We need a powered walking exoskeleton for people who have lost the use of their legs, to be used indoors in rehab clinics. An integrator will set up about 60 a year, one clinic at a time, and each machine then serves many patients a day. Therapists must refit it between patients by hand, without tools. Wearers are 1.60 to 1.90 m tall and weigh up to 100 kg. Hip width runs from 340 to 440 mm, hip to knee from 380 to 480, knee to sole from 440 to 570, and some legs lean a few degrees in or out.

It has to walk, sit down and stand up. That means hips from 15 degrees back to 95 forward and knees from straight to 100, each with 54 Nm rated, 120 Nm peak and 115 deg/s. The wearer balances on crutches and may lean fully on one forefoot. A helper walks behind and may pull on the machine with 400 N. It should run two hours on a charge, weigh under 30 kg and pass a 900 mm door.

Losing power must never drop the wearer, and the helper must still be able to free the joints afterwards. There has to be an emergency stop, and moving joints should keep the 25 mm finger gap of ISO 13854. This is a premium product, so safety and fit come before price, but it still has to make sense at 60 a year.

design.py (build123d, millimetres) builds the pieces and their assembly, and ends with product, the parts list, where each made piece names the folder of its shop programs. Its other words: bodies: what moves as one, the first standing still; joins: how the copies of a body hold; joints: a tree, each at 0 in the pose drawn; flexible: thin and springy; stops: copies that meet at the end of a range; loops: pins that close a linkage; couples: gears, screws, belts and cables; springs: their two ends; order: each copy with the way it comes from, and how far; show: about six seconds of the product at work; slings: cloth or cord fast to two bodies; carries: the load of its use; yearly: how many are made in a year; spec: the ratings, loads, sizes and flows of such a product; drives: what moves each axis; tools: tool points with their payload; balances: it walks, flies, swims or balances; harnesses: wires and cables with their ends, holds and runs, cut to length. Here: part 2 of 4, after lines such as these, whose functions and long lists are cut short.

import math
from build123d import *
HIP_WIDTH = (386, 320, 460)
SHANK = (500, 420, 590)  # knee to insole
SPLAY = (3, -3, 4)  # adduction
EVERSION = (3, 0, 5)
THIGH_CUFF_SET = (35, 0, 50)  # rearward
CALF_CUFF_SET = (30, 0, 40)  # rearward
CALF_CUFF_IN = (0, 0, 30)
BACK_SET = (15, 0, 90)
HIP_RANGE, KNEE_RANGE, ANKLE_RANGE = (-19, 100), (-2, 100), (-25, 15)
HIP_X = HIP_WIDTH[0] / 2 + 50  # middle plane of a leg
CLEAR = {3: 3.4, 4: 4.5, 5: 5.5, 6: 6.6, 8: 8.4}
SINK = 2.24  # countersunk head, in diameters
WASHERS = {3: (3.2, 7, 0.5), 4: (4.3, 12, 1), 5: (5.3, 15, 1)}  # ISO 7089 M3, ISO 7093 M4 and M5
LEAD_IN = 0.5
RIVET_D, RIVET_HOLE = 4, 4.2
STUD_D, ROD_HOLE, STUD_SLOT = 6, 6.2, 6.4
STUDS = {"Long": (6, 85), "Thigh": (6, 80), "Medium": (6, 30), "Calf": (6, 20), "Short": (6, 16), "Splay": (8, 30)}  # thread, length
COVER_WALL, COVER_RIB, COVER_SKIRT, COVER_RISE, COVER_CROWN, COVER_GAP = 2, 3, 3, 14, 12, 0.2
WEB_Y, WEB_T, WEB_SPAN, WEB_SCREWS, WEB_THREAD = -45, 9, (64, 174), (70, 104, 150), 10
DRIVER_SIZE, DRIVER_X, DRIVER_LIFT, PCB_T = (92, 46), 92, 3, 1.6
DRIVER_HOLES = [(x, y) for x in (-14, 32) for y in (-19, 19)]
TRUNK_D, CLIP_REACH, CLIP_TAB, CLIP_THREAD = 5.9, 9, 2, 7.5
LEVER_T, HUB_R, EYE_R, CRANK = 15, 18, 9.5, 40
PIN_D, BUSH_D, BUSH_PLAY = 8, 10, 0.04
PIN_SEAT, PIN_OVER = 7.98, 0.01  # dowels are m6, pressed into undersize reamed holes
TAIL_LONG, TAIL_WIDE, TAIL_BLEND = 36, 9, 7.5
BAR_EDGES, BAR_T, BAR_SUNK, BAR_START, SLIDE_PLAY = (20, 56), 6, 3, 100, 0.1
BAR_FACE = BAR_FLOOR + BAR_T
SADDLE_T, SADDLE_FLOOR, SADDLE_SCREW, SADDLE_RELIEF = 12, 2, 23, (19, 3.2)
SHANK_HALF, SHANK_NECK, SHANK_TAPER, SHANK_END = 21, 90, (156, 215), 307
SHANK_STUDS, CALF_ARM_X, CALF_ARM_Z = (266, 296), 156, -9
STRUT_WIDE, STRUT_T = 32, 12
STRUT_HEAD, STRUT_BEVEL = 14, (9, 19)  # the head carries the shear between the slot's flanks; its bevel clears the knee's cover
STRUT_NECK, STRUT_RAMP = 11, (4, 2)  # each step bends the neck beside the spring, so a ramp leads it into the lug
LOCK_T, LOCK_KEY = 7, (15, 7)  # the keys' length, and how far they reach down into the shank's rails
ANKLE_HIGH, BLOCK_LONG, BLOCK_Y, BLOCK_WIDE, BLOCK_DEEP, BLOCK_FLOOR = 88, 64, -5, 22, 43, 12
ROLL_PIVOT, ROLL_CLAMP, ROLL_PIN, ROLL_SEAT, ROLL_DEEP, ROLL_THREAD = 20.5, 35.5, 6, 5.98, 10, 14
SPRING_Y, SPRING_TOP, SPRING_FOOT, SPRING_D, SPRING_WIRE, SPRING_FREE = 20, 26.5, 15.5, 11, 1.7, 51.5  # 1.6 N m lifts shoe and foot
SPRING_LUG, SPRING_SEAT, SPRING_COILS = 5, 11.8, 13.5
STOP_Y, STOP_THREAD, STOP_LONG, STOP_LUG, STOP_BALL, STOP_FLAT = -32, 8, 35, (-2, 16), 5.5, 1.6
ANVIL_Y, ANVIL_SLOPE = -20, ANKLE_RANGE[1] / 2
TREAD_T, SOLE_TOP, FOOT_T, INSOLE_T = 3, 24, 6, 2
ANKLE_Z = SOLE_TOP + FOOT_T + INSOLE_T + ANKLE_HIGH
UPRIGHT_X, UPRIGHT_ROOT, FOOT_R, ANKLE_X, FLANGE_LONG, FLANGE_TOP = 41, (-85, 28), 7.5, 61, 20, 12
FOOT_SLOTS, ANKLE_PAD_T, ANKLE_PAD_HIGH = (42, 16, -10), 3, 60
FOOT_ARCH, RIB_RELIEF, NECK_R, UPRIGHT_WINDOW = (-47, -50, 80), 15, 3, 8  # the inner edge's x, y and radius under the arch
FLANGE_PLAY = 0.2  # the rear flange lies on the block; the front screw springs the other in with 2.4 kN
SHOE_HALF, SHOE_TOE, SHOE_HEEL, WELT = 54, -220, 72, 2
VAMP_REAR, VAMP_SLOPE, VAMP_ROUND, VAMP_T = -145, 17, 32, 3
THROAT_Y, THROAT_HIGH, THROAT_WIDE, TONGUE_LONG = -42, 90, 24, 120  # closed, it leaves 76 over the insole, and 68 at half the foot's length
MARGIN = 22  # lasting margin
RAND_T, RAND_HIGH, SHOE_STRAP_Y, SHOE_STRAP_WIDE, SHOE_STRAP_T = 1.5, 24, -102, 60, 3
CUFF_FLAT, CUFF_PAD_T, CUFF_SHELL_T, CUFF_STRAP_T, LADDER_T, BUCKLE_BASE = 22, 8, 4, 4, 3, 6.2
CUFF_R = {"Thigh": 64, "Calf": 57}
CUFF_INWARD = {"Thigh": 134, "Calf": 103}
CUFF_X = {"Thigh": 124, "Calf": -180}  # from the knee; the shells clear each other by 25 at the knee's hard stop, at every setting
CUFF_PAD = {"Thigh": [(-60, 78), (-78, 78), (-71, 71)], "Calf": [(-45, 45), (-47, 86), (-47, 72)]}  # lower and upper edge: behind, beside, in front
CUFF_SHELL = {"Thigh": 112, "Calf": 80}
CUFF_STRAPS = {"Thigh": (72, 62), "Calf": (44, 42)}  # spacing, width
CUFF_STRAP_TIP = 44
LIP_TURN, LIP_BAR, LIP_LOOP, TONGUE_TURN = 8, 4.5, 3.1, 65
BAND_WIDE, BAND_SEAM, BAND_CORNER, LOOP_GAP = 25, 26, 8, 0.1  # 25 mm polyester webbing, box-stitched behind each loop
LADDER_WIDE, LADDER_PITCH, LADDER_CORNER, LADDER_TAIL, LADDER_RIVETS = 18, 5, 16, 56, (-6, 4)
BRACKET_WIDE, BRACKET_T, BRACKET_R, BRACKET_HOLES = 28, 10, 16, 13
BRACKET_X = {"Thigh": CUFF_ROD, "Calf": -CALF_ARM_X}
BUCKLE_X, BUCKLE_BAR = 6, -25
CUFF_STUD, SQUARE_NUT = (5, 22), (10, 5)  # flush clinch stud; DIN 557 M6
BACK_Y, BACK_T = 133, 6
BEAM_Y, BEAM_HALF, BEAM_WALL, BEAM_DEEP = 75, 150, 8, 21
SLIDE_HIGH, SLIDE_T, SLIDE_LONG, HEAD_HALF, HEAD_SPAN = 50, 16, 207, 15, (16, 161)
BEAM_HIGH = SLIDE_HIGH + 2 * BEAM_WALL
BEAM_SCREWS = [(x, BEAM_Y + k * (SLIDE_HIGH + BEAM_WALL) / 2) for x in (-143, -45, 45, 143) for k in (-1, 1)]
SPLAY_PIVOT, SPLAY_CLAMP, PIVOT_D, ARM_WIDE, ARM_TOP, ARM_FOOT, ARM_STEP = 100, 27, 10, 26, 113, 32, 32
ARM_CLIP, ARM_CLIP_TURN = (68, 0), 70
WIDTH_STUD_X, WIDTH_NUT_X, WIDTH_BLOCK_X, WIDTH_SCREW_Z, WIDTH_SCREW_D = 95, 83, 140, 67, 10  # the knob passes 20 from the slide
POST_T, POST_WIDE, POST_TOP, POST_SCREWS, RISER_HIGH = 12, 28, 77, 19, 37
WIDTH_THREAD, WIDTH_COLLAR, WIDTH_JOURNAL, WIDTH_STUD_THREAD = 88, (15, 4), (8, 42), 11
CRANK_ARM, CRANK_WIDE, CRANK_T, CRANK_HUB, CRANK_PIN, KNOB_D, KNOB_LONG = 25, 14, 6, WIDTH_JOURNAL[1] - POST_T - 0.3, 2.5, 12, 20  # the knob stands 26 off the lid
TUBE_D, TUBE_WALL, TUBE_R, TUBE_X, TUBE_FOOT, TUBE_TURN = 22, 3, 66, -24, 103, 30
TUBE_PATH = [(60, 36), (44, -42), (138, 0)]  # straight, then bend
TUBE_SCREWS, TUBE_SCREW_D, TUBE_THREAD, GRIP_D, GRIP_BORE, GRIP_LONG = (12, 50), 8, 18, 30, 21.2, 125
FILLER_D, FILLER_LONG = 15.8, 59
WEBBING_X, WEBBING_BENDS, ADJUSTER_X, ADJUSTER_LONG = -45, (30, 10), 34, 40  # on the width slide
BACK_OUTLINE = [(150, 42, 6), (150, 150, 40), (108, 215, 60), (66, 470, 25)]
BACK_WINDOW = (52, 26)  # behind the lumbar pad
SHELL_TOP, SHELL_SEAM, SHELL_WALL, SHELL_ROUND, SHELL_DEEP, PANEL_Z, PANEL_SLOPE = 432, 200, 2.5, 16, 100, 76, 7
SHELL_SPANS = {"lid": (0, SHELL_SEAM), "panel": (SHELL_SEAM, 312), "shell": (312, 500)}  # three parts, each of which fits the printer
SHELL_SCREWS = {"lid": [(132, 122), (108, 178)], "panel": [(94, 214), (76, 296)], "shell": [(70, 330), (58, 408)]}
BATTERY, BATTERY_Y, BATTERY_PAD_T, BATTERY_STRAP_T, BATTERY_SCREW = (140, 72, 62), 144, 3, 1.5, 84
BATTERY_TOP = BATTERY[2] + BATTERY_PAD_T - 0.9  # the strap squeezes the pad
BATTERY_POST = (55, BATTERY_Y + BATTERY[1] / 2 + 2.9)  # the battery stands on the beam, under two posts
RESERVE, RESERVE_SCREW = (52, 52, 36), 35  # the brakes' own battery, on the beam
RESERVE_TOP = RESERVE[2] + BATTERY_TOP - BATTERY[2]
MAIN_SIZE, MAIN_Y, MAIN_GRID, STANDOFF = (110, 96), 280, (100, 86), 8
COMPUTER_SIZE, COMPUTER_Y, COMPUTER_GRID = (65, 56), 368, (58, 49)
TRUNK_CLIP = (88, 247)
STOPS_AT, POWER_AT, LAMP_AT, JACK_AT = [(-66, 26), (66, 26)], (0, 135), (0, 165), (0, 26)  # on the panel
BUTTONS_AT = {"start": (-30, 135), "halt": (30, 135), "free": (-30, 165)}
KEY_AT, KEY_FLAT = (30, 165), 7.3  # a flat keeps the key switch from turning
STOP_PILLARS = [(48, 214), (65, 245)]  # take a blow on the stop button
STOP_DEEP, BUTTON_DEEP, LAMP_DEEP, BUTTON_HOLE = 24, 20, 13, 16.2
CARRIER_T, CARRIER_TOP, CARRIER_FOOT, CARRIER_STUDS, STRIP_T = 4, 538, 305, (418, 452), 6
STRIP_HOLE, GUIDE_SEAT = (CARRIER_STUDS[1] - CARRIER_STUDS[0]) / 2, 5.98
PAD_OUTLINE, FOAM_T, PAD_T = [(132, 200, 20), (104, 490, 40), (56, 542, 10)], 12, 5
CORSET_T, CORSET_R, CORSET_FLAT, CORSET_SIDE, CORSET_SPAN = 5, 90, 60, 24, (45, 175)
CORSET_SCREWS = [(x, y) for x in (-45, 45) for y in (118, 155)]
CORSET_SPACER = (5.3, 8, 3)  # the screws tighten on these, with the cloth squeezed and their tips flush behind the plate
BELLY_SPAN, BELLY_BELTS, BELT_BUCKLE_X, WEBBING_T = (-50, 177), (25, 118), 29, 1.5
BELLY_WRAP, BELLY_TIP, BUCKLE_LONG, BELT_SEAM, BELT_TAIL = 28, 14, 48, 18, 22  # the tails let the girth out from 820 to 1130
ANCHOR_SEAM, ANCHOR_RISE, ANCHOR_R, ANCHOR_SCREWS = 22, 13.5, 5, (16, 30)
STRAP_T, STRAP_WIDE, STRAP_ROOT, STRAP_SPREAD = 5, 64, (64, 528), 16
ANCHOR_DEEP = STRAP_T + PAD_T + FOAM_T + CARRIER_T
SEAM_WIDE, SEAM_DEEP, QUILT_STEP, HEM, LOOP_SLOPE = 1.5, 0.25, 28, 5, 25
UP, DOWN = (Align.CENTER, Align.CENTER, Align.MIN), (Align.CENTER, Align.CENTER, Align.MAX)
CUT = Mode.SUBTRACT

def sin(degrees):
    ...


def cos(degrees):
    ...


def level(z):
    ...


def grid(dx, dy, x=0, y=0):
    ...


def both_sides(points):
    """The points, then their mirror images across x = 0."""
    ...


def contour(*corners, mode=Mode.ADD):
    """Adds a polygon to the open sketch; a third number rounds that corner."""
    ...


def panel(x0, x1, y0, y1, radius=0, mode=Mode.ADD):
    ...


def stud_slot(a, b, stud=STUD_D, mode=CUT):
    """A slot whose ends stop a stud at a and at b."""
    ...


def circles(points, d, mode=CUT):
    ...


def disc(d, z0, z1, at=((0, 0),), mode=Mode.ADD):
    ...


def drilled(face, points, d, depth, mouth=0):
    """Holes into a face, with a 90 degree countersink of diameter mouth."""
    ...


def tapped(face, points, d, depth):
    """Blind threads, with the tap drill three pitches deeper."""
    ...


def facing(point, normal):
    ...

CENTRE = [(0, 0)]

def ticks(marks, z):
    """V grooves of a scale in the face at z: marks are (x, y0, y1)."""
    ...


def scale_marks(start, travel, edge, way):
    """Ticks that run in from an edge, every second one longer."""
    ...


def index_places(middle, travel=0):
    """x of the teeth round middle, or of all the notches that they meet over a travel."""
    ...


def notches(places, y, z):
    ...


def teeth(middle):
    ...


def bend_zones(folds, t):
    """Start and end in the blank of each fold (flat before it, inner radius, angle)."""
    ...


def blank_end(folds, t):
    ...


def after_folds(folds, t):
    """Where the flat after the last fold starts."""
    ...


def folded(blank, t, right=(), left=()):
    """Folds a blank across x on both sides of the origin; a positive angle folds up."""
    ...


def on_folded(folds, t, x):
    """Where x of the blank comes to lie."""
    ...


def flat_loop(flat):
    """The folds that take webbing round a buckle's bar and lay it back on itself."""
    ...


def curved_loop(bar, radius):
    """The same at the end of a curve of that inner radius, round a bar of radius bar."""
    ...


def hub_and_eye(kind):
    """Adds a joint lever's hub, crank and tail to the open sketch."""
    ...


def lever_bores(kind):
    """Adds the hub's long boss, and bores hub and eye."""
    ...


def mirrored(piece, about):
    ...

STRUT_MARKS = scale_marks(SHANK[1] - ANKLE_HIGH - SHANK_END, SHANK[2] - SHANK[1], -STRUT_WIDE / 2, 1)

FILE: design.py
STRUT_NOTCHES = index_places(SHANK[1] - ANKLE_HIGH - sum(SHANK_STUDS) / 2, SHANK[2] - SHANK[1])


def make_strut():
    """Slides in the shank. Its foot is the ankle's eye, with lugs for the spring and the toes-up stop."""
    half, slot = STRUT_WIDE / 2, [SHANK[1] - ANKLE_HIGH - SHANK_STUDS[1], SHANK[2] - ANKLE_HIGH - SHANK_STUDS[0]]
    top, lug, (low, high) = slot[1] + STRUT_HEAD, SPRING_TOP + SPRING_LUG, STOP_LUG
    heel = (BLOCK_FLOOR - STRUT_NECK * sin(-ANKLE_RANGE[0])) / cos(ANKLE_RANGE[0])  # meets the block with the toes down
    with BuildPart() as part:
        with BuildSketch():
            contour((top, -half, 6), (top, half - STRUT_BEVEL[1], 6), (top - STRUT_BEVEL[0], half, 4), (lug, half, 3.5), (lug, 26, 2), (SPRING_TOP, 26),
                    (SPRING_TOP, STRUT_NECK + STRUT_RAMP[1], 2.5), (SPRING_TOP - STRUT_RAMP[0], STRUT_NECK, 8), (-heel, STRUT_NECK),
                    (-11, 0, 12), (-8, -10, 8), (low, -15, 3.5), (low, STOP_Y - 8, 2), (high, STOP_Y - 8, 2), (high, -half, 7.5))
            stud_slot((slot[0], 0), (slot[1], 0))
        extrude(amount=STRUT_T / 2, both=True)
        drilled(level(STRUT_T / 2), CENTRE, BUSH_D, STRUT_T, BUSH_D + 2 * LEAD_IN)
        drilled(facing((high, STOP_Y, 0), (1, 0, 0)), CENTRE, STOP_THREAD, high - low)
        drilled(facing((SPRING_TOP, SPRING_Y, 0), (-1, 0, 0)), CENTRE, 3, 10)
        for z in (-STRUT_T / 2, STRUT_T / 2):
            ticks(STRUT_MARKS, z)
            notches(STRUT_NOTCHES, 0, z)
    return part.part


def make_shank_lock():
    """The nut of both shank levers. Its teeth index the strut, and its keys pass the load to the shank's rails."""
    stud, key = (SHANK_STUDS[1] - SHANK_STUDS[0]) / 2, LOCK_KEY[0] / 2
    with BuildPart() as part:
        with BuildSketch():
            side = [(key, SHANK_HALF, 0), (key, 9, 5.5), (stud + 8, 9, 6)]
            contour(*both_sides([*[(x, -y, r) for x, y, r in side], *reversed(side)]))
        extrude(amount=LOCK_T)
        with BuildSketch():
            Rectangle(LOCK_KEY[0], 2 * SHANK_HALF)
            Rectangle(LOCK_KEY[0], STRUT_WIDE + 0.4, mode=CUT)
        extrude(amount=-LOCK_KEY[1])
        teeth(0)
        drilled(level(LOCK_T), both_sides([(stud, 0)]), STUD_D, LOCK_T)
    return part.part


def make_ankle_block():
    """Its top slopes away in front, as the anvil of the toes-up stop."""
    front, rear = BLOCK_Y - BLOCK_LONG / 2, BLOCK_Y + BLOCK_LONG / 2
    drop = (ANVIL_Y - front) * sin(ANVIL_SLOPE) / cos(ANVIL_SLOPE)
    with BuildPart() as part:
        with BuildSketch():
            contour((-BLOCK_DEEP, front, 2), (-BLOCK_FLOOR - drop, front), (-BLOCK_FLOOR, ANVIL_Y), (-BLOCK_FLOOR, -14.5, 5.5), (9.5, -9, 9), (9.5, 9, 9),
                    (-BLOCK_FLOOR, 14.5, 5.5), (-BLOCK_FLOOR, rear), (-BLOCK_DEEP, rear, 2))
            panel(5 - BLOCK_DEEP, -BLOCK_FLOOR - 9, front + 20, rear - 19, 5.5, CUT)
        extrude(amount=BLOCK_WIDE / 2, both=True)
        with BuildSketch():
            panel(-BLOCK_FLOOR, BLOCK_DEEP, -BLOCK_LONG, BLOCK_LONG)
        extrude(amount=STRUT_T / 2 + 0.1, both=True, mode=CUT)
        drilled(level(BLOCK_WIDE / 2), CENTRE, PIN_SEAT, BLOCK_WIDE, PIN_D + 2 * LEAD_IN)
        drilled(facing((-BLOCK_FLOOR, SPRING_Y, 0), (1, 0, 0)), CENTRE, SPRING_SEAT, SPRING_FOOT - BLOCK_FLOOR)
        for way, y in ((-1, front), (1, rear)):
            drilled(facing((-ROLL_PIVOT, y, 0), (0, way, 0)), CENTRE, ROLL_SEAT, ROLL_DEEP, ROLL_PIN + 2 * LEAD_IN)
            tapped(facing((-ROLL_CLAMP, y, 0), (0, way, 0)), CENTRE, 6, ROLL_THREAD)
    return part.part


# ---- Foot

FOOT_FOLD = [(UPRIGHT_X - FOOT_T - FOOT_R, FOOT_R, 90)]
FLANGE_FOLD = [((BLOCK_LONG + FLANGE_PLAY) / 2 - FOOT_R, FOOT_R, -90)]
UPRIGHT_ANKLE = blank_end(FOOT_FOLD, FOOT_T) + ANKLE_Z - SOLE_TOP - FOOT_T - FOOT_R  # the ankle's height, in the blank


def foot_plate_blank():
    """The upright runs forward along the foot as a rib, and carries the forefoot's moment. Each step loads it, so its inside corners are well rounded."""
    neck, flange = bend_zones(FLANGE_FOLD, FOOT_T)[0]
    edge, row, bent = FOOT_FOLD[0][0] - 7, flange + ANKLE_X - UPRIGHT_X - FOOT_R, blank_end(FOOT_FOLD, FOOT_T)
    (front, rear), rise, top = UPRIGHT_ROOT, UPRIGHT_ANKLE - BLOCK_DEEP, UPRIGHT_ANKLE - FLANGE_TOP
    head = [(bent + 26, neck - NECK_R, 10), (rise, neck - NECK_R, NECK_R), (rise, flange + FLANGE_LONG, 6), (top, flange + FLANGE_LONG, 6)]
    with BuildSketch() as blank:
        contour((edge, 60, 18), (-31, 60, 28), FOOT_ARCH, (FOOT_ARCH[0], -152, 25), (edge, -152, 20), (edge, front - 40, 20), (8, front, RIB_RELIEF), (bent + 8, front, 6),
                *[(x, BLOCK_Y - y, r) for x, y, r in head], *[(x, BLOCK_Y + y, r) for x, y, r in reversed(head)], (bent + 8, rear, 10), (edge, rear, 6))
        with Locations(*[(-4, y) for y in FOOT_SLOTS], (-10, -134)):
            SlotOverall(36, 18, mode=CUT)
        panel(bent + 14, rise + 10, BLOCK_Y - UPRIGHT_WINDOW, BLOCK_Y + UPRIGHT_WINDOW, UPRIGHT_WINDOW - 1, CUT)
        for way in (-1, 1):
            circles([(UPRIGHT_ANKLE - ROLL_PIVOT, BLOCK_Y + way * row)], ROLL_PIN + 0.2)
            ends = [(UPRIGHT_ANKLE - ROLL_CLAMP, BLOCK_Y + way * (row - (ROLL_CLAMP - ROLL_PIVOT) * sin(a))) for a in EVERSION[1:]]
            stud_slot(*ends)
    return blank.sketch, FOOT_T, FOOT_FOLD


def make_foot_plate_left():
    blank, rise = foot_plate_blank()[0].face(), UPRIGHT_ANKLE - BLOCK_DEEP
    sole, head = (blank & Pos(rise + k * 200, 0) * Face.make_rect(400, 400) for k in (-1, 1))
    upright = after_folds(FOOT_FOLD, FOOT_T) * Pos(-blank_end(FOOT_FOLD, FOOT_T), 0)
    with BuildPart() as part:
        add(folded(sole, FOOT_T, FOOT_FOLD))
        add(upright * Pos(0, BLOCK_Y) * Rot(0, 0, -90) * folded(Rot(0, 0, 90) * Pos(0, -BLOCK_Y) * head, FOOT_T, FLANGE_FOLD, FLANGE_FOLD))
    return part.part


def make_foot_plate_right():
    return mirrored(make_foot_plate_left(), Plane.YZ)


def ankle_pad_blank():
    with BuildSketch() as blank:
        RectangleRounded(2 * FLANGE_FOLD[0][0] + 8, ANKLE_PAD_HIGH, 10)
    return blank.sketch, ANKLE_PAD_T


def make_ankle_pad():
    return folded(*ankle_pad_blank())


def sole_outline():
    half = SHOE_HALF + WELT
    with BuildSketch() as blank:
        contour(*both_sides([(half, SHOE_TOE - WELT, half - 6), (half, THROAT_Y + 6, 100), (46, SHOE_HEEL + WELT, 42)]))
    return blank.sketch


def tread_blank():
    return sole_outline(), TREAD_T


def sole_blank():
    return sole_outline(), SOLE_TOP - TREAD_T - VAMP_T


def insole_blank():
    """Covers the foot plate and stays clear of its rib; turned over for the right foot."""
    toe, flat, rib = SHOE_TOE + 8, FOOT_FOLD[0][0], UPRIGHT_ROOT[0]
    with BuildSketch() as blank:
        contour((50, toe, 42), (44, rib - 40, 60), (flat, rib - 8, 30), (flat, 61, 27), (-31, 61, 27), FOOT_ARCH, (-50, toe, 42))
    return blank.sketch, INSOLE_T


def make_tread():
    return folded(*tread_blank())


def make_sole():
    return folded(*sole_blank())


def make_insole():
    return folded(*insole_blank())


INSTEP = Plane((0, THROAT_Y, THROAT_HIGH), (1, 0, 0), (0, -sin(VAMP_SLOPE), cos(VAMP_SLOPE)))


def shoe_last(inset, bottom=-VAMP_T):
    """The forefoot, inset from the shoe's outside; it runs on to the throat."""
    half = SHOE_HALF - inset
    with BuildPart() as part:
        with BuildSketch(level(bottom + inset)):
            contour(*both_sides([(half, SHOE_TOE + inset, half - 6), (half, THROAT_Y)]))
        extrude(amount=2 * THROAT_HIGH)
        split(bisect_by=INSTEP.offset(-inset), keep=Keep.BOTTOM)
        for face, radius in ((-1, VAMP_ROUND), (0, 2 * VAMP_T)):
            fillet(part.faces().sort_by(Axis.Z)[face].edges().sort_by(Axis.Y)[:-1], radius - inset)
    return part.part


def vamp_last():
    """The inside of the toe box, on a neck at which the lasting margin ends."""
    half = SHOE_HALF - MARGIN
    with BuildPart() as part:
        add(shoe_last(VAMP_T))
        with BuildSketch():
            contour(*both_sides([(half, SHOE_TOE + MARGIN, half - 6), (half, THROAT_Y - MARGIN, half - 6)]))
        extrude(amount=-SOLE_TOP)
        fillet(part.faces().filter_by(Plane.XY).sort_by(Axis.Z)[-1].inner_wires()[0].edges(), VAMP_T + 1)
    return part.part


def make_vamp():
    """The toe box. Its lasting margin is turned in, and cemented flat on the sole."""
    with BuildPart() as part:
        add(shoe_last(0))
        split(bisect_by=Plane.XZ.offset(-VAMP_REAR))
        add(vamp_last(), mode=CUT)
    return part.part


def make_toe_rand():
    """A band of PU-coated leather against scuffing."""
    with BuildPart() as part:
        add(shoe_last(-RAND_T, -SOLE_TOP))
        split(bisect_by=Plane.XZ.offset(-VAMP_REAR))
        split(bisect_by=level(-VAMP_T))
        split(bisect_by=level(RAND_HIGH), keep=Keep.BOTTOM)
        add(shoe_last(0, -SOLE_TOP), mode=CUT)
    return part.part


def flapped(blank, t, folds, root, flap, flap_folds):
    """Folds a blank alike on both sides. Each side's last flat has a flap, which folds along its own x from root."""
    one = after_folds(folds, t) * Pos(-blank_end(folds, t), 0) * root * folded(flap, t, flap_folds)
    with BuildPart() as part:
        add([folded(blank, t, folds, folds), one, mirrored(one, Plane.YZ)])
    return part.part


def quarters_blank():
    """Both quarters are one panel, which passes under the steel plate: the strap's pull ends there, and not in cement.
    They open along the instep, down to the toe box. Tails fill the room between the lasting margins"""
    t, slope = VAMP_T, sin(VAMP_SLOPE) / cos(VAMP_SLOPE)
    folds, over = [(SHOE_HALF - 2 * t, t, 90)], [(0, VAMP_ROUND - t, 90)]
    rear, long = blank_end(folds, t) + THROAT_HIGH - VAMP_ROUND / cos(VAMP_SLOPE) - t, THROAT_Y - VAMP_REAR
    tail, edge = SHOE_HALF - MARGIN - 1, blank_end(over, t) + SHOE_HALF - VAMP_ROUND - THROAT_WIDE / 2
    with BuildSketch() as blank:
        contour(*both_sides([(tail, SHOE_TOE + MARGIN + 1, tail - 6), (tail, VAMP_REAR), (rear - long * slope, VAMP_REAR), (rear, THROAT_Y),
                             (tail, THROAT_Y), (tail - 9, SHOE_HEEL - 8, 20)]))
    with BuildSketch() as flap:
        contour((0, -long / cos(VAMP_SLOPE)), (edge, 20 - long / cos(VAMP_SLOPE), 8), (edge, 0, 8), (0, 0))
    return blank.sketch, t, folds, Pos(rear, THROAT_Y) * Rot(0, 0, -VAMP_SLOPE), flap.sketch, over


def make_quarters():
    return flapped(*quarters_blank())


def collar_blank():
    """Its sides have lasting margins, like the vamp."""
    t = VAMP_T
    folds, under = [(7.5, 37, 85)], [(0, t, 90)]
    start, end = bend_zones(folds, t)[0]
    tip = end + (SHOE_HEEL - THROAT_Y - after_folds(folds, t).position.Z - t * cos(85)) / sin(85)
    with BuildSketch() as blank:
        contour(*both_sides([(end + 1, -t), (end + 1, t), (tip, t), (tip, 46), (end, 46), (start, 78)]))
    with BuildSketch() as flap:
        panel(0, blank_end(under, t) + MARGIN - 2 * t, end + 4 - tip, 0)
    return blank.sketch, t, folds, Pos(tip, t) * Rot(0, 0, -90), flap.sketch, under


def make_collar():
    return flapped(*collar_blank())


def shoe_tongue_blank():
    """Sewn under the vamp's edge; it folds forward to let the foot in."""
    folds = [(SHOE_HALF - VAMP_ROUND, VAMP_ROUND - 2 * VAMP_T, -45)]
    half = blank_end(folds, VAMP_T) + 4
    with BuildSketch() as blank:
        panel(-half, half, -TONGUE_LONG, -4, 3)
    return blank.sketch, VAMP_T, folds, folds


def make_shoe_tongue():
    return folded(*shoe_tongue_blank())


def shoe_strap_blank():
    """Sewn to the inner quarter; 23 cm2 of hook-and-loop hold 230 N on the outer one, where its tab stands off."""
    tab, root = ([(SHOE_HALF - VAMP_ROUND, VAMP_ROUND, angle)] for angle in (-50, -90))
    with BuildSketch() as blank:
        panel(-blank_end(root, SHOE_STRAP_T) - 18, blank_end(tab, SHOE_STRAP_T) + 26, -SHOE_STRAP_WIDE / 2, SHOE_STRAP_WIDE / 2, 12)
    return blank.sketch, SHOE_STRAP_T, tab, root


def make_shoe_strap():
    return folded(*shoe_strap_blank())


# ---- Cuffs

def cuff_half(limb):
    return CUFF_FLAT / 2 + CUFF_R[limb]


def cuff_bracket(limb):
    """Runs out from behind the cuff and forward along the leg, where its slot takes the cam lever's stud."""
    face, stud, setting = (BAR_FACE + SADDLE_FLOOR, -WEB_Y, THIGH_CUFF_SET) if limb == "Thigh" else (CALF_ARM_Z - BRACKET_T, 0, CALF_CUFF_SET)
    out, inward = CUFF_INWARD[limb] - face, CALF_CUFF_IN[2] if limb == "Calf" else 0
    first = BRACKET_T + CUFF_SHELL_T + cuff_half(limb) + stud - setting[0]
    heel, tip = -BRACKET_HOLES / 2 - inward - 8, first + setting[2] + 10
    with BuildPart() as part:
        with BuildSketch(Plane.XZ):
            contour((heel, 0, 2), (out, 0, BRACKET_R + BRACKET_T), (out, tip, 2), (out - BRACKET_T, tip, 2), (out - BRACKET_T, BRACKET_T, BRACKET_R), (heel, BRACKET_T))
        extrude(amount=BRACKET_WIDE / 2, both=True)
        with BuildSketch(Plane.YZ.offset(out - BRACKET_T)):
            stud_slot((0, first), (0, first + setting[2]), mode=Mode.ADD)
        extrude(amount=BRACKET_T, mode=CUT)
        if inward:
            with BuildSketch():
                stud_slot((-BRACKET_HOLES / 2 - inward, 0), (BRACKET_HOLES / 2, 0), CUFF_STUD[0], Mode.ADD)
            extrude(amount=BRACKET_T, mode=CUT)
        else:
            disc(CLEAR[5], 0, BRACKET_T, both_sides([(BRACKET_HOLES / 2, 0)]), CUT)
            with BuildSketch(Plane.YZ.offset(out - BRACKET_T)):  # the square nut slides here, flush
                panel(-SQUARE_NUT[0] / 2 - 0.2, SQUARE_NUT[0] / 2 + 0.2, first - 8, tip + 5, 2.5)
            extrude(amount=SQUARE_NUT[1], mode=CUT)
    return part.part


def lip_long(limb):
    """From the shell's inner bend to the middle of the bar that a band loops round."""
    return round(math.sqrt((CUFF_R[limb] + WEBBING_T + LIP_LOOP) ** 2 - (CUFF_R[limb] + CUFF_SHELL_T / 2) ** 2), 1)


def cuff_shell_blank(limb):
    outer, inner = ([(CUFF_FLAT / 2, CUFF_R[limb], angle)] for angle in (90, LIP_TURN))
    side, bar, rows = blank_end(outer, CUFF_SHELL_T) + CUFF_FLAT / 2, -blank_end(inner, CUFF_SHELL_T) - lip_long(limb), CUFF_STRAPS[limb][0]
    with BuildSketch() as blank:
        high, edge = CUFF_SHELL[limb] / 2, bar - LIP_BAR / 2
        contour((edge, -high, 4), (side + CUFF_FLAT / 2, -high, 10), (side + CUFF_FLAT / 2, high, 10), (edge, high, 4))
        for y in (-rows / 2, rows / 2):
            circles([(side + x, y) for x in LADDER_RIVETS], RIVET_HOLE)
            panel(edge + LIP_BAR, edge + LIP_BAR + CUFF_SHELL_T, y - BAND_WIDE / 2 - 1, y + BAND_WIDE / 2 + 1, 1, CUT)
        circles(grid(BRACKET_HOLES, 2 * (BRACKET_X[limb] - CUFF_X[limb])), CUFF_STUD[0])  # a pair for each leg
    return blank.sketch, CUFF_SHELL_T, outer, inner


def cuff_pad_blank(limb):
    """Cut back behind the knee."""
    folds = [(flat, CUFF_R[limb] - CUFF_PAD_T, 90) for flat in (CUFF_FLAT / 2, CUFF_FLAT)]
    (back, rear), (side, front) = bend_zones(folds, CUFF_PAD_T)
    behind, beside, before = CUFF_PAD[limb]
    low, high = ([(back, behind[k]), (rear, beside[k]), (side, beside[k]), (front, before[k]), (front + CUFF_FLAT / 2 - 0.5, before[k], 4)] for k in (0, 1))
    with BuildSketch() as blank:
        contour(*both_sides([*low, *reversed(high)]))
    return blank.sketch, CUFF_PAD_T, folds, folds


def cuff_strap_blank(limb):
    """The padded tongue under a buckle. It is sewn to the band, and carries no pull."""
    folds, half = [(CUFF_FLAT / 2, CUFF_R[limb], -TONGUE_TURN)], CUFF_STRAPS[limb][1] / 2
    end = blank_end(folds, CUFF_STRAP_T)
    side = [(-end - 1, 16, 0), (-end, 16, 0), (-CUFF_FLAT / 2, half, 0), (CUFF_STRAP_TIP, half, half)]
    with BuildSketch() as blank:
        contour(*[(x, -y, r) for x, y, r in side], *reversed(side))
    return blank.sketch, CUFF_STRAP_T, (), folds


def cuff_strap_seam(limb):
    """The seam of the tongue's edge binding: its ends' x, and the centre and radius of its bow."""
    half = CUFF_STRAPS[limb][1] / 2
    return -CUFF_FLAT / 2 + 1, CUFF_STRAP_TIP - half, half - HEM


def cuff_strap(limb):
    start, centre, radius = cuff_strap_seam(limb)
    with BuildPart() as part:
        add(folded(*cuff_strap_blank(limb)))
        with BuildSketch(level(CUFF_STRAP_T)):
            for r, mode in ((radius + SEAM_WIDE / 2, Mode.ADD), (radius - SEAM_WIDE / 2, CUT)):
                contour((start, -r), (centre + r, -r, r), (centre + r, r, r), (start, r), mode=mode)
        extrude(amount=-SEAM_DEEP, mode=CUT)
    return part.part


def cuff_band_blank(limb):
    """Closes the cuff's inner side: one sewn loop holds the buckle's bar, the other the bar of the shell's lip."""
    radius = CUFF_R[limb]
    lip = LIP_TURN + math.degrees(math.atan2(lip_long(limb), radius + CUFF_SHELL_T / 2))
    front = [(CUFF_FLAT / 2 + CUFF_STRAP_T + BAND_CORNER, radius - BAND_CORNER, -90), *curved_loop(WEBBING_T, radius - BAND_CORNER)]
    rear = [(CUFF_FLAT / 2, radius, round(lip - 90, 2)), *curved_loop(LIP_LOOP, radius)]
    with BuildSketch() as blank:
        panel(-blank_end(rear, WEBBING_T) - 2, blank_end(front, WEBBING_T) + 2, -BAND_WIDE / 2, BAND_WIDE / 2)
    return blank.sketch, WEBBING_T, front, rear


def ladder_strap(limb):
    """From its rivets on the shell's outer side through the buckle; its spare length lies on over the band."""
    corner, lift = CUFF_FLAT / 2 + LADDER_CORNER, CUFF_STRAP_T + BUCKLE_BASE
    folds = [(corner + lift, CUFF_R[limb] - LADDER_CORNER, -90), (corner + CUFF_SHELL_T - BUCKLE_X - BUCKLE_BAR, CUFF_R[limb] - BAND_CORNER + BUCKLE_BASE, -LADDER_TAIL)]
    end = blank_end(folds, LADDER_T)
    with BuildSketch() as blank:
        panel(LADDER_RIVETS[0] - 8, end + 4.5, -LADDER_WIDE / 2, LADDER_WIDE / 2, 4)
        circles([(x, 0) for x in LADDER_RIVETS], RIVET_HOLE)
    with BuildPart() as part:
        add(folded(blank.sketch, LADDER_T, folds))
        with Locations(*[on_folded(folds, LADDER_T, x) * Pos(0, 0, LADDER_T) for x in range(40, int(end), LADDER_PITCH)]):
            Box(2.2, 13, 2.2, mode=CUT)  # teeth
    return part.part


def make_thigh_bracket():
    return cuff_bracket("Thigh")


def make_calf_bracket():
    return cuff_bracket("Calf")


def make_thigh_shell():
    return folded(*cuff_shell_blank("Thigh"))


def make_calf_shell():
    return folded(*cuff_shell_blank("Calf"))


def make_thigh_pad():
    return folded(*cuff_pad_blank("Thigh"))


def make_calf_pad():
    return folded(*cuff_pad_blank("Calf"))


def make_thigh_strap():
    return cuff_strap("Thigh")


def make_calf_strap():
    return cuff_strap("Calf")


def make_thigh_band():
    return folded(*cuff_band_blank("Thigh"))


def make_calf_band():
    return folded(*cuff_band_blank("Calf"))


def make_ratchet_buckle():
    half = BAND_WIDE / 2 + 0.5
    with BuildPart() as part:
        with BuildSketch(Plane.XZ):  # the arched lever, on its cheeks
            contour((-38, 8.5), (-8, 13, 60), (12, 13), (12, 0), (32, 0), (34, 18, 6), (-8, 17, 70), (-38, 11.5))
        extrude(amount=14, both=True)
        with BuildSketch():
            contour((-38, -10, 9), (35, -14, 4), (35, 14, 4), (-38, 10, 9))
            contour((-26, -4.5, 4), (18, -7.5, 4), (18, 7.5, 4), (-26, 4.5, 4), mode=CUT)
            circles([(-32, 0)], 4)
        extrude(amount=20, mode=Mode.INTERSECT)
        with Locations((26, 0)):  # the ladder's passage
            Box(30, LADDER_WIDE + 1, BUCKLE_BASE + LADDER_T + 0.4, align=UP, mode=CUT)
        with BuildSketch():  # the base, whose arms hold the band's bar
            contour((BUCKLE_BAR - 4, -half - 2, 1), (-14, -half - 2), (14, -11), (14, 11), (-14, half + 2), (BUCKLE_BAR - 4, half + 2, 1))
            panel(BUCKLE_BAR - 5, BUCKLE_BAR + 4, -half, half, mode=CUT)
        extrude(amount=BUCKLE_BASE)
        with Locations((BUCKLE_BAR, 0, 2 * WEBBING_T)):
            Cylinder(WEBBING_T, 2 * half, rotation=(90, 0, 0))
    return part.part


# ---- Pelvis

def make_hip_arm():
    """Carries the hip's axle and crank. In the hip housing's axes: x down, y forward."""
    rear = -BACK_Y
    with BuildPart() as part:
        with BuildSketch() as side:
            hub_and_eye("hip")
            contour((12, -12), (-12, 12), (-33, 20), (-45, -51, 27), (-ARM_TOP, -54, 8), (-ARM_TOP, rear), (-HEAD_SPAN[0], rear),
                    (-HEAD_SPAN[0] - 2, rear + 23, 10), (-ARM_FOOT, -92, 20), (-ARM_FOOT, -64, 30))
            fillet(side.vertices().sort_by_distance((5, -20))[0], TAIL_BLEND)
            contour((-46, -72, 8), (-98, -64, 8), (-98, -106, 8), (-84, -119, 8), (-46, -119, 8), mode=CUT)
        extrude(amount=LEVER_T / 2, both=True)
        with BuildSketch():
            add(side.sketch)
            panel(-2 * ARM_TOP, 0, rear, -ARM_STEP, mode=Mode.INTERSECT)
        extrude(amount=ARM_WIDE / 2, both=True)
        lever_bores("hip")
        pivot = facing((-SPLAY_PIVOT, rear, 0), (0, -1, 0))
        drilled(pivot, CENTRE, PIVOT_D, 3.9)
        tapped(pivot, CENTRE, 8, 19)
        tapped(facing((-SPLAY_CLAMP, rear, 0), (0, -1, 0)), CENTRE, STUDS["Splay"][0], 17)
        tapped(facing((-ARM_TOP, -ARM_CLIP[0], ARM_CLIP[1]), (-1, 0, 0)), CENTRE, 3, CLIP_THREAD)
    return part.part


WIDTH_TRAVEL = [(w - HIP_WIDTH[0]) / 2 for w in HIP_WIDTH[1:]]
WIDTH_MARKS = scale_marks(BEAM_HALF - HIP_X - WIDTH_TRAVEL[1], WIDTH_TRAVEL[1] - WIDTH_TRAVEL[0], BEAM_Y + SLIDE_HIGH / 2, -1)


def make_width_slide():
    """x runs outward from the leg's middle plane. The head takes the splay pivot and the handle."""
    low, high, swing = BEAM_Y - SLIDE_HIGH / 2, BEAM_Y + SLIDE_HIGH / 2, SPLAY_PIVOT - SPLAY_CLAMP
    face = level(SLIDE_T / 2)
    with BuildPart() as part:
        with BuildSketch():
            contour((-SLIDE_LONG, low, 3), (-HEAD_HALF, low, 8), (-HEAD_HALF, HEAD_SPAN[0], 8), (HEAD_HALF, HEAD_SPAN[0], 8), (HEAD_HALF, HEAD_SPAN[1], 14),
                    (-HEAD_HALF, HEAD_SPAN[1]), (-HEAD_HALF, high, 2.5), (-SLIDE_LONG, high, 3))
            for x0, x1 in ((-199, -170), (-95, -63)):  # solid where it leaves the beam at the wider settings
                panel(x0, x1, low + 11, high - 11, 8, CUT)
            stud_slot(*[(-swing * sin(a), SPLAY_PIVOT - swing * cos(a)) for a in SPLAY[1:]], STUDS["Splay"][0])
        extrude(amount=SLIDE_T / 2, both=True)
        drilled(face, [(0, SPLAY_PIVOT)], PIVOT_D, SLIDE_T, PIVOT_D + 2 * LEAD_IN)
        drilled(face, [(WIDTH_NUT_X - HIP_X, BEAM_Y + k * POST_SCREWS / 2) for k in (-1, 1)], 4, SLIDE_T)
        drilled(face, [(WEBBING_X, BEAM_Y)], 5, SLIDE_T)
        tapped(facing((WIDTH_STUD_X - HIP_X, low, 0), (0, -1, 0)), CENTRE, STUD_D, WIDTH_STUD_THREAD)
        drilled(facing((TUBE_X, HEAD_SPAN[1], 0), (0, 1, 0)), CENTRE, TUBE_D, HEAD_SPAN[1] - TUBE_FOOT)
        for up in TUBE_SCREWS:
            tapped(facing((-HEAD_HALF, TUBE_FOOT + up, 0), (-1, 0, 0)), CENTRE, TUBE_SCREW_D, TUBE_THREAD)
        for z in (-SLIDE_T / 2, SLIDE_T / 2):
            ticks(WIDTH_MARKS, z)
    return part.part


def make_beam():
    """A channel for both width slides; the back plate closes it."""
    with BuildPart() as part:
        with BuildSketch():
            with Locations((0, BEAM_Y)):
                Rectangle(2 * BEAM_HALF, BEAM_HIGH)
            for way in (-1, 1):  # the width nuts' risers pass here
                panel(*sorted(way * (WIDTH_NUT_X + t + k * (POST_T / 2 + 4)) for t, k in zip(WIDTH_TRAVEL, (-1, 1))), BEAM_Y - POST_WIDE / 2 - 2, BEAM_Y + POST_WIDE / 2 + 2, 7.5, CUT)
        extrude(amount=BEAM_DEEP)
        with Locations((0, BEAM_Y + SLIDE_PLAY / 2)):
            Box(3 * BEAM_HALF, SLIDE_HIGH + SLIDE_PLAY, SLIDE_T + SLIDE_PLAY, align=UP, mode=CUT)
        with BuildSketch(Plane.XZ.offset(-BEAM_Y + BEAM_HIGH / 2)):
            for way in (-1, 1):
                stud_slot(*[(way * (WIDTH_STUD_X + t), SLIDE_T / 2) for t in WIDTH_TRAVEL], mode=Mode.ADD)
        extrude(amount=-BEAM_WALL, mode=CUT)
        tapped(Plane((0, 0, 0), (-1, 0, 0), (0, 0, -1)), BEAM_SCREWS, 4, 10)
        drilled(level(BEAM_DEEP), grid(2 * WIDTH_BLOCK_X, POST_SCREWS, 0, BEAM_Y) + both_sides([(RESERVE_SCREW, BEAM_Y)]), 4, BEAM_DEEP)
    return part.part


def width_post(foot, bore):
    """Stands at height foot; the width screw runs along x through the origin."""
    with BuildPart() as part:
        with BuildSketch(Plane.YZ):
            panel(-POST_WIDE / 2, POST_WIDE / 2, foot - WIDTH_SCREW_Z, POST_TOP - WIDTH_SCREW_Z)
            circles(CENTRE, bore)
        extrude(amount=POST_T / 2, both=True)
        drilled(level(POST_TOP - WIDTH_SCREW_Z), [(0, k * POST_SCREWS / 2) for k in (-1, 1)], CLEAR[4], POST_TOP)
    return part.part

def make_width_nut():
    return width_post(SLIDE_T + RISER_HIGH, WIDTH_SCREW_D)


def make_width_bearing():
    return width_post(BEAM_DEEP + RISER_HIGH, WIDTH_JOURNAL[0])


def make_width_riser():
    with BuildPart() as part:
        Box(POST_T, POST_WIDE, RISER_HIGH, align=UP)
        drilled(level(RISER_HIGH), [(0, k * POST_SCREWS / 2) for k in (-1, 1)], CLEAR[4], RISER_HIGH)
    return part.part


def width_screw_profile():
    """Radius and z, from the thread's tip to the crank's end."""
    r, collar, journal, tip = WIDTH_SCREW_D / 2, WIDTH_COLLAR[0] / 2, WIDTH_JOURNAL[0] / 2 - 0.02, -WIDTH_COLLAR[1] - WIDTH_THREAD
    return [(r - 1, tip), (r, tip + 1), (r, -WIDTH_COLLAR[1]), (collar, -WIDTH_COLLAR[1]), (collar, 0), (journal, 0), (journal, WIDTH_JOURNAL[1] - LEAD_IN), (journal - LEAD_IN, WIDTH_JOURNAL[1])]


def make_width_screw():
    profile = width_screw_profile()
    with BuildPart() as part:
        with BuildSketch(Plane.XZ):
            contour((0, profile[0][1]), *profile, (0, profile[-1][1]))
        revolve(axis=Axis.Z)
        drilled(facing((0, 5, WIDTH_JOURNAL[1] - CRANK_T / 2), (0, 1, 0)), CENTRE, CRANK_PIN, 10)
    return part.part


def make_width_crank():
    with BuildPart() as part:
        with BuildSketch():
            with Locations((CRANK_ARM / 2, 0)):
                SlotCenterToCenter(CRANK_ARM, CRANK_WIDE)
        extrude(amount=-CRANK_T)
        disc(CRANK_WIDE, -CRANK_HUB, 0)
        drilled(Plane.XY, CENTRE, WIDTH_JOURNAL[0], CRANK_HUB)
        drilled(Plane.XY, [(CRANK_ARM, 0)], 4, CRANK_T)
        drilled(facing((0, CRANK_WIDE / 2, -CRANK_T / 2), (0, 1, 0)), CENTRE, CRANK_PIN, CRANK_WIDE)
    return part.part


def make_crank_knob():
    with BuildPart() as part:
        Cone(KNOB_D / 2 - 1.5, KNOB_D / 2, KNOB_LONG, align=UP)
        fillet(part.edges().sort_by(Axis.Z)[-1], 3)
        disc(4, -CRANK_T, 0)
    return part.part


def tube_stations():
    """The handle's centre line: a place at the start, middle and end of each bend, then at its top."""
    place, stations = Location(), []
    for straight, angle in TUBE_PATH:
        place, centre = place * Pos(0, 0, straight), Pos(math.copysign(TUBE_R, angle), 0)
        stations.append([place * centre * Rot(0, angle * share, 0) * centre.inverse() for share in (0, 0.5, 1)])
        place = stations[-1][-1]
    return stations


def handle(turn):
    """Bent in the x-z plane; the screws cross its foot at the angle turn."""
    with BuildPart() as part:
        with BuildLine() as path:
            start = Vector()
            for (_, angle), bend in zip(TUBE_PATH, tube_stations()):
                Line(start, bend[0].position)
                if angle:
                    ThreePointArc(*[p.position for p in bend])
                start = bend[-1].position
        with BuildSketch():
            Circle(TUBE_D / 2)
            Circle(TUBE_D / 2 - TUBE_WALL, mode=CUT)
        sweep(path=path.line)
        for up in TUBE_SCREWS:
            drilled(facing((0, 0, up), (cos(turn), sin(turn), 0)).offset(TUBE_D), CENTRE, CLEAR[TUBE_SCREW_D], 2 * TUBE_D)
    return part.part


def make_handle_left():
    return handle(-TUBE_TURN)


def make_handle_right():
    return handle(TUBE_TURN)


def make_handle_plug():
    """Bonded into the tube's foot, so that the screws clamp solid metal."""
    with BuildPart() as part:
        disc(FILLER_D, 0, FILLER_LONG)
        chamfer(part.edges().sort_by(Axis.Z)[-1], 1)
        for up in TUBE_SCREWS:
            drilled(facing((FILLER_D, 0, up), (1, 0, 0)), CENTRE, CLEAR[TUBE_SCREW_D], 2 * FILLER_D)
    return part.part


def make_grip():
    r = GRIP_D / 2
    with BuildPart() as part:
        with BuildSketch(Plane.XZ):
            contour((0, 0), (GRIP_BORE / 2, 0), (GRIP_BORE / 2, -GRIP_LONG), (r + 2, -GRIP_LONG, 1), (r + 2, 6 - GRIP_LONG, 1), (r, 9 - GRIP_LONG), (r, -12), (r + 1, -10), (r + 1, 3, 4), (8, 4), (7, 10, 3), (0, 10))
        revolve(axis=Axis.Z)
    return part.part


# ---- Back

def back_threads():
    """Tapped holes of the back plate, by thread."""
    return {3: grid(*MAIN_GRID, 0, MAIN_Y) + grid(*COMPUTER_GRID, 0, COMPUTER_Y) + both_sides([TRUNK_CLIP, BATTERY_POST]),
            4: both_sides([*sum(SHELL_SCREWS.values(), []), (BATTERY_SCREW, BATTERY_Y)]), 5: CORSET_SCREWS}


def back_plate_blank():
    with BuildSketch() as blank:
        contour(*both_sides(BACK_OUTLINE))
        circles([(0, y) for y in CARRIER_STUDS], ROD_HOLE)
        with Locations(*both_sides([(BACK_WINDOW[0] / 2 + 8, BEAM_Y)])):
            RectangleRounded(*BACK_WINDOW, 10, mode=CUT)
    return blank.sketch, BACK_T


def make_back_plate():
    with BuildPart() as part:
        extrude(*back_plate_blank())
        drilled(Plane((0, 0, 0), (-1, 0, 0), (0, 0, -1)), BEAM_SCREWS, CLEAR[4], BACK_T, 4 * SINK)
        for d, points in back_threads().items():
            drilled(level(BACK_T), points, d, BACK_T)
    return part.part


PANEL = Plane((0, SHELL_SEAM, PANEL_Z), (1, 0, 0), (0, sin(PANEL_SLOPE), cos(PANEL_SLOPE)))


def pack_body(inset):
    """The pack, inset from its outside: slim at the shoulders, bulging over battery and beam."""
    (wide, foot, _), (_, hip, _), (waist, waist_y, _), (neck, neck_y, _) = BACK_OUTLINE
    half = lambda y: waist + (neck - waist) * (y - waist_y) / (neck_y - waist_y)
    deep = lambda y: PANEL_Z - (y - SHELL_SEAM) * sin(PANEL_SLOPE) / cos(PANEL_SLOPE)
    rows = [(foot + inset, wide, SHELL_DEEP - 26), (foot + 10 + inset / 2, wide, SHELL_DEEP - 10), (foot + 30, wide, SHELL_DEEP), (hip - 10, wide, SHELL_DEEP - 5),
            (SHELL_SEAM - 4, half(SHELL_SEAM - 4), deep(SHELL_SEAM - 4)), (SHELL_TOP - 14, half(SHELL_TOP - 14), deep(SHELL_TOP - 14)), (SHELL_TOP - inset, half(SHELL_TOP) - 6, deep(SHELL_TOP) - 10)]
    with BuildPart() as part:
        for y, x, z in rows:
            with BuildSketch(Plane.XZ.offset(-y)):
                contour(*both_sides([(x - inset, -inset), (x - inset, z - inset, SHELL_ROUND - inset)]))
        loft(ruled=True)
    return part.part


def pack_part(name):
    wells = both_sides(SHELL_SCREWS[name])
    with BuildPart() as room:
        add(pack_body(SHELL_WALL))
        disc(13, -SHELL_DEEP, 2 * SHELL_DEEP, wells, CUT)
        if name == "panel":
            disc(9, -SHELL_DEEP, 2 * SHELL_DEEP, both_sides(STOP_PILLARS), CUT)
    with BuildPart() as part:
        add(pack_body(0))
        add(room.part, mode=CUT)
        for y, keep in zip(SHELL_SPANS[name], (1, -1)):
            split(bisect_by=facing((0, y + keep * COVER_GAP, 0), (0, keep, 0)))
        disc(9, 4, 2 * SHELL_DEEP, wells, CUT)
        disc(CLEAR[4], 0, 4, wells, CUT)
    return part.part


def panel_holes(large, small):
    drilled(PANEL.offset(1), large, BUTTON_HOLE, SHELL_WALL + 2)
    drilled(PANEL.offset(1), small, 8.2, SHELL_WALL + 2)


def make_back_shell():
    with BuildPart() as part:
        add(pack_part("shell"))
        panel_holes([POWER_AT, *BUTTONS_AT.values()], [LAMP_AT])
        with BuildSketch(PANEL.offset(1).location * Pos(KEY_AT)):
            Circle(BUTTON_HOLE / 2)
            panel(KEY_FLAT + 0.1, BUTTON_HOLE, -BUTTON_HOLE, BUTTON_HOLE, mode=CUT)
        extrude(amount=-SHELL_WALL - 2, mode=CUT)
    return part.part


def make_stop_panel():
    with BuildPart() as part:
        add(pack_part("panel"))
        panel_holes(STOPS_AT, [JACK_AT])
        with BuildSketch(PANEL.offset(1)):  # vents
            with Locations((0, 82)), GridLocations(0, 8, 1, 5):
                RectangleRounded(60, 3, 1)
        extrude(amount=-SHELL_WALL - 2, mode=CUT)
        with BuildSketch(Plane.YZ):  # the leg cables leave here
            with Locations((TRUNK_CLIP[1] + CLIP_REACH, 0)):
                SlotOverall(2 * (STANDOFF + TRUNK_D + 4), TRUNK_D + 4, rotation=90)
        extrude(amount=BEAM_HALF, both=True, mode=CUT)
    return part.part


def make_battery_lid():
    with BuildPart() as part:
        add(pack_part("lid"))
        with BuildSketch(Plane.YZ):  # clears the beam and the cranks
            panel(0, BEAM_Y + BEAM_HIGH / 2 + 0.5, -1, BEAM_DEEP + 0.5)
            with Locations((BEAM_Y, 0)):
                SlotCenterToCenter(2 * WIDTH_SCREW_Z, 16, rotation=90)
        extrude(amount=2 * BEAM_HALF, both=True, mode=CUT)
    return part.part


def battery_strap_blank(pack=BATTERY, top=BATTERY_TOP, screw=BATTERY_SCREW):
    t = BATTERY_STRAP_T
    folds = [(pack[0] / 2 + 0.3 - t, t, -90), (top - 3 * t, t, 90)]
    hole = blank_end(folds, t) + screw - after_folds(folds, t).position.X
    with BuildSketch() as blank:
        RectangleRounded(2 * hole + 14, 30, 4)
        circles(both_sides([(hole, 0)]), CLEAR[4])
    return blank.sketch, t, folds, folds


def make_battery_strap():
    return folded(*battery_strap_blank())


def reserve_strap_blank():
    return battery_strap_blank(RESERVE, RESERVE_TOP, RESERVE_SCREW)


def make_reserve_strap():
    return folded(*reserve_strap_blank())


def battery_pad_blank(pack=BATTERY):
    with BuildSketch() as blank:
        RectangleRounded(pack[0] - 8, pack[1] - 8, 4)
    return blank.sketch, BATTERY_PAD_T


def make_battery_pad():
    return folded(*battery_pad_blank())


def make_reserve_pad():
    return folded(*battery_pad_blank(RESERVE))


def make_battery(pack=BATTERY):
    with BuildPart() as part:
        Box(*pack, align=UP)
        fillet(part.edges(), 4)
    return part.part


def bare_board(size, holes):
    with BuildPart() as part:
        with BuildSketch():
            Rectangle(*size)
            circles(holes, 3.2)
        extrude(amount=PCB_T)
    return part.part


def make_driver_board():
    return bare_board(DRIVER_SIZE, DRIVER_HOLES)


def make_main_board():
    return bare_board(MAIN_SIZE, grid(*MAIN_GRID))


def make_computer():
    with BuildPart() as part:
        add(bare_board(COMPUTER_SIZE, grid(*COMPUTER_GRID)))
        for at, size in (((0, 2), (16, 16, 6)), ((-19, 12), (12, 11, 2)), ((22, 4), (15, 14, 7)), ((0, -22), (14.9, 5.8, 7))):  # processor, radio, USB, header
            with Locations((*at, PCB_T)):
                Box(*size, align=UP)
    return part.part


CARRIER_SLOT = (CARRIER_STUDS[0] - BACK_SET[2] + BACK_SET[0], CARRIER_STUDS[1] + BACK_SET[0])
ANCHOR_HOLES = both_sides([(STRAP_ROOT[0] + x * sin(STRAP_SPREAD), STRAP_ROOT[1] - x * cos(STRAP_SPREAD)) for x in ANCHOR_SCREWS])


def carrier_blank():
    with BuildSketch() as blank:
        contour(*both_sides([(28, CARRIER_FOOT, 15), (55, 365, 30), (55, 445, 30), (99, 490, 12), (54, CARRIER_TOP, 12)]))
        stud_slot(*[(0, y) for y in CARRIER_SLOT])
    return blank.sketch, CARRIER_T


def make_carrier():
    with BuildPart() as part:
        extrude(*carrier_blank())
        drilled(level(CARRIER_T), ANCHOR_HOLES, 4, CARRIER_T)
    return part.part


def nut_strip_blank():
    with BuildSketch() as blank:
        SlotCenterToCenter(2 * STRIP_HOLE, 18)
    return blank.sketch, STRIP_T


def make_nut_strip():
    """The nut of the back's lever. Its dowel guides the carrier and slides in the back plate, so only the lever clamps."""
    with BuildPart() as part:
        extrude(*nut_strip_blank())
        drilled(level(STRIP_T), [(STRIP_HOLE, 0)], STUD_D, STRIP_T)
        drilled(level(STRIP_T), [(-STRIP_HOLE, 0)], GUIDE_SEAT, STRIP_T)
    return part.part


# ---- Harness: spacer fabric and webbing

def back_foam_blank():
    with BuildSketch() as blank:
        contour(*both_sides(PAD_OUTLINE))
        panel(-12, 12, CARRIER_SLOT[0] - 13, CARRIER_SLOT[1] + 13, 10, CUT)
    return blank.sketch, FOAM_T


def back_pad_blank():
    with BuildSketch() as blank:
        contour(*both_sides(PAD_OUTLINE))
    return blank.sketch, PAD_T


def lumbar_pad_blank():
    with BuildSketch() as blank:
        panel(-CORSET_FLAT, CORSET_FLAT, *CORSET_SPAN, 12)
        circles(CORSET_SCREWS, WASHERS[5][1] + 1)
    return blank.sketch, FOAM_T


def corset_blank():
    folds = [(flat, CORSET_R - CORSET_T, 90) for flat in (CORSET_FLAT, CORSET_SIDE)]
    (_, _), (side, front) = bend_zones(folds, CORSET_T)
    (low, high), tip = CORSET_SPAN, front + CORSET_FLAT - 1
    with BuildSketch() as blank:
        contour(*both_sides([(side, low), (front, -20), (tip, -20, 8), (tip, high, 8)]))
        circles(CORSET_SCREWS, CORSET_SPACER[1])
    return blank.sketch, CORSET_T, folds, folds


def belly_pad_blank():
    folds = [(CORSET_FLAT, CORSET_R, -BELLY_WRAP)]
    tip = blank_end(folds, CORSET_T) + BELLY_TIP
    with BuildSketch() as blank:
        panel(-tip, tip, *BELLY_SPAN, 13)
    return blank.sketch, CORSET_T, folds, folds


BELT_END = BUCKLE_LONG / 2 - WEBBING_T  # the bars of a belt's buckle
BELLY_SEAMS = [((2 - CORSET_FLAT, y), (CORSET_FLAT - 2, y)) for y in (BELLY_SPAN[0] + 2 * HEM, sum(BELLY_BELTS) / 2, BELLY_SPAN[1] - 2 * HEM)]


def belly_belt_blank(flat=CORSET_FLAT + BELT_BUCKLE_X - BELT_END):
    """From one wing of the corset over the belly pad's edge and round the buckle's bar; its tail lies back along it."""
    edge = Vector(CORSET_R + CORSET_T - 3, BELLY_TIP)
    run = math.sqrt(edge.length ** 2 - (CORSET_R - 3) ** 2)
    drop = round(math.degrees(math.atan2(edge.Y, edge.X) + math.atan2(run, CORSET_R - 3)), 1)
    loop, over = flat_loop(HEM), WEBBING_T + LOOP_GAP
    folds = [(flat - HEM, CORSET_R + CORSET_T, -BELLY_WRAP), (BELLY_TIP, 3, -drop), (run, CORSET_R, -BELT_SEAM)]
    tail = [*loop, (flat - HEM + after_folds(loop, WEBBING_T).position.X, CORSET_R + CORSET_T + over, BELLY_WRAP), (BELLY_TIP, 3 + over, drop), (run, CORSET_R + over, BELT_TAIL)]
    with BuildSketch() as blank:
        panel(-blank_end(tail, WEBBING_T) - 4, blank_end(folds, WEBBING_T) + 4, -19, 19)
    return blank.sketch, WEBBING_T, folds, tail


def buckle_belt_blank():
    return belly_belt_blank(CORSET_FLAT - BELT_BUCKLE_X - BELT_END)


STRAP_FOLDS, STRAP_TAIL = [(24, 20, 50), (18, 150, -30), (30, 200, -20)], 160
STRAP_SEAMS = [((k * QUILT_STEP, 8 - STRAP_WIDE / 2), (k * QUILT_STEP, STRAP_WIDE / 2 - 8)) for k in range(2, 13)]
STRAP_SEAMS += [((blank_end(STRAP_FOLDS[:k], STRAP_T) + 1, y), (blank_end(STRAP_FOLDS[:k], STRAP_T) + long - 1, y))  # the edge binding, on the straights only
                for k, long in ((2, STRAP_FOLDS[2][0]), (3, STRAP_TAIL / 2)) for y in (HEM - STRAP_WIDE / 2, STRAP_WIDE / 2 - HEM)]
PAD_SEAMS = [((x, 215), (x, 525)) for x in (-QUILT_STEP, 0, QUILT_STEP)] + [both_sides([(PAD_OUTLINE[-1][0] - HEM, PAD_OUTLINE[-1][1] - HEM)])]


def shoulder_strap_blank():
    zones, half = bend_zones(STRAP_FOLDS, STRAP_T), STRAP_WIDE / 2
    end = zones[-1][1]
    side = [(0, 16, 5), (zones[0][0], 24, 0), (zones[0][1], 29, 0), (zones[1][0], half, 0), (end + STRAP_TAIL - 80, half, 60), (end + STRAP_TAIL, 17, 12)]
    with BuildSketch() as blank:
        contour(*[(x, -y, r) for x, y, r in side], *reversed(side))
    return blank.sketch, STRAP_T, STRAP_FOLDS


def strap_lining_blank():
    """The cushion under a shoulder strap; its origin lies at the end of the strap's first fold."""
    folds, half = [(flat, radius - STRAP_T, angle) for flat, radius, angle in STRAP_FOLDS[1:]], STRAP_WIDE / 2 - 1
    tip = blank_end(folds, STRAP_T) + STRAP_TAIL
    side = [(6, half - 2, 6), (folds[0][0], half, 0), (tip - 80, half, 60), (tip - 1, 16, 11)]
    with BuildSketch() as blank:
        contour(*[(x, -y, r) for x, y, r in side], *reversed(side))
    return blank.sketch, STRAP_T, folds


def shoulder_strap_place(way):
    """A strap's root on the back pad, in the back's axes; way is the sign of its x."""
    return Plane((way * STRAP_ROOT[0], STRAP_ROOT[1], -BACK_T - CARRIER_T - FOAM_T - PAD_T), (way * sin(STRAP_SPREAD), -cos(STRAP_SPREAD), 0), (0, 0, -1)).location


def strap_anchor_blank():
    """Sewn to a shoulder strap's root; runs over the top of the pad and is screwed to the carrier's rear."""
    folds = [(ANCHOR_SEAM + ANCHOR_RISE, ANCHOR_R, -90), (ANCHOR_DEEP - 2 * ANCHOR_R, ANCHOR_R, -90)]
    holes = [(blank_end(folds, WEBBING_T) + ANCHOR_RISE + x, 0) for x in ANCHOR_SCREWS]
    with BuildSketch() as blank:
        panel(0, holes[-1][0] + 9, -12.5, 12.5, 2)
        circles(holes, CLEAR[4])
    return blank.sketch, WEBBING_T, folds


def webbing_run(way):
    """Where the webbing starts on the strap's tail, and how far along and back its screw lies."""
    start = (shoulder_strap_place(way) * after_folds(STRAP_FOLDS, STRAP_T) * Pos(STRAP_TAIL - 30, 0, STRAP_T)).position
    run = Vector(way * (HIP_X + WEBBING_X), BEAM_Y, start.Z) - start
    return BACK * Plane(start, run, (0, 0, -1)).location, run.length, -start.Z


ADJUSTER_BARS = [ADJUSTER_X + k * (ADJUSTER_LONG / 2 - WEBBING_T) for k in (-1, 1)]


def adjuster_tab_blank():
    """Sewn to a shoulder strap's tail; its loop holds the adjuster's upper bar."""
    folds = flat_loop(ADJUSTER_BARS[0])
    with BuildSketch() as blank:
        panel(-20, blank_end(folds, WEBBING_T) + BAND_SEAM, -BAND_WIDE / 2, BAND_WIDE / 2)
    return blank.sketch, WEBBING_T, folds


def webbing_blank():
    """From its screw on the width slide up round the adjuster's lower bar; its tail lies back along it, clear of the hip."""
    _, along, back = webbing_run(1)
    loop, flat = flat_loop(HEM), along - ADJUSTER_BARS[1] - HEM - sum(WEBBING_BENDS) - 12 - WEBBING_T
    folds = [(flat, WEBBING_BENDS[0], -90), (back - sum(WEBBING_BENDS) - WEBBING_T, WEBBING_BENDS[1], 90)]
    tail = [*loop, (flat + after_folds(loop, WEBBING_T).position.X, WEBBING_BENDS[0] + WEBBING_T + LOOP_GAP, 90)]
    hole = blank_end(folds, WEBBING_T) + 12
    with BuildSketch() as blank:
        panel(-blank_end(tail, WEBBING_T) - HEM, hole + 11, -BAND_WIDE / 2, BAND_WIDE / 2, 2)
        circles([(hole, 0)], CLEAR[5])
    return blank.sketch, WEBBING_T, folds, tail
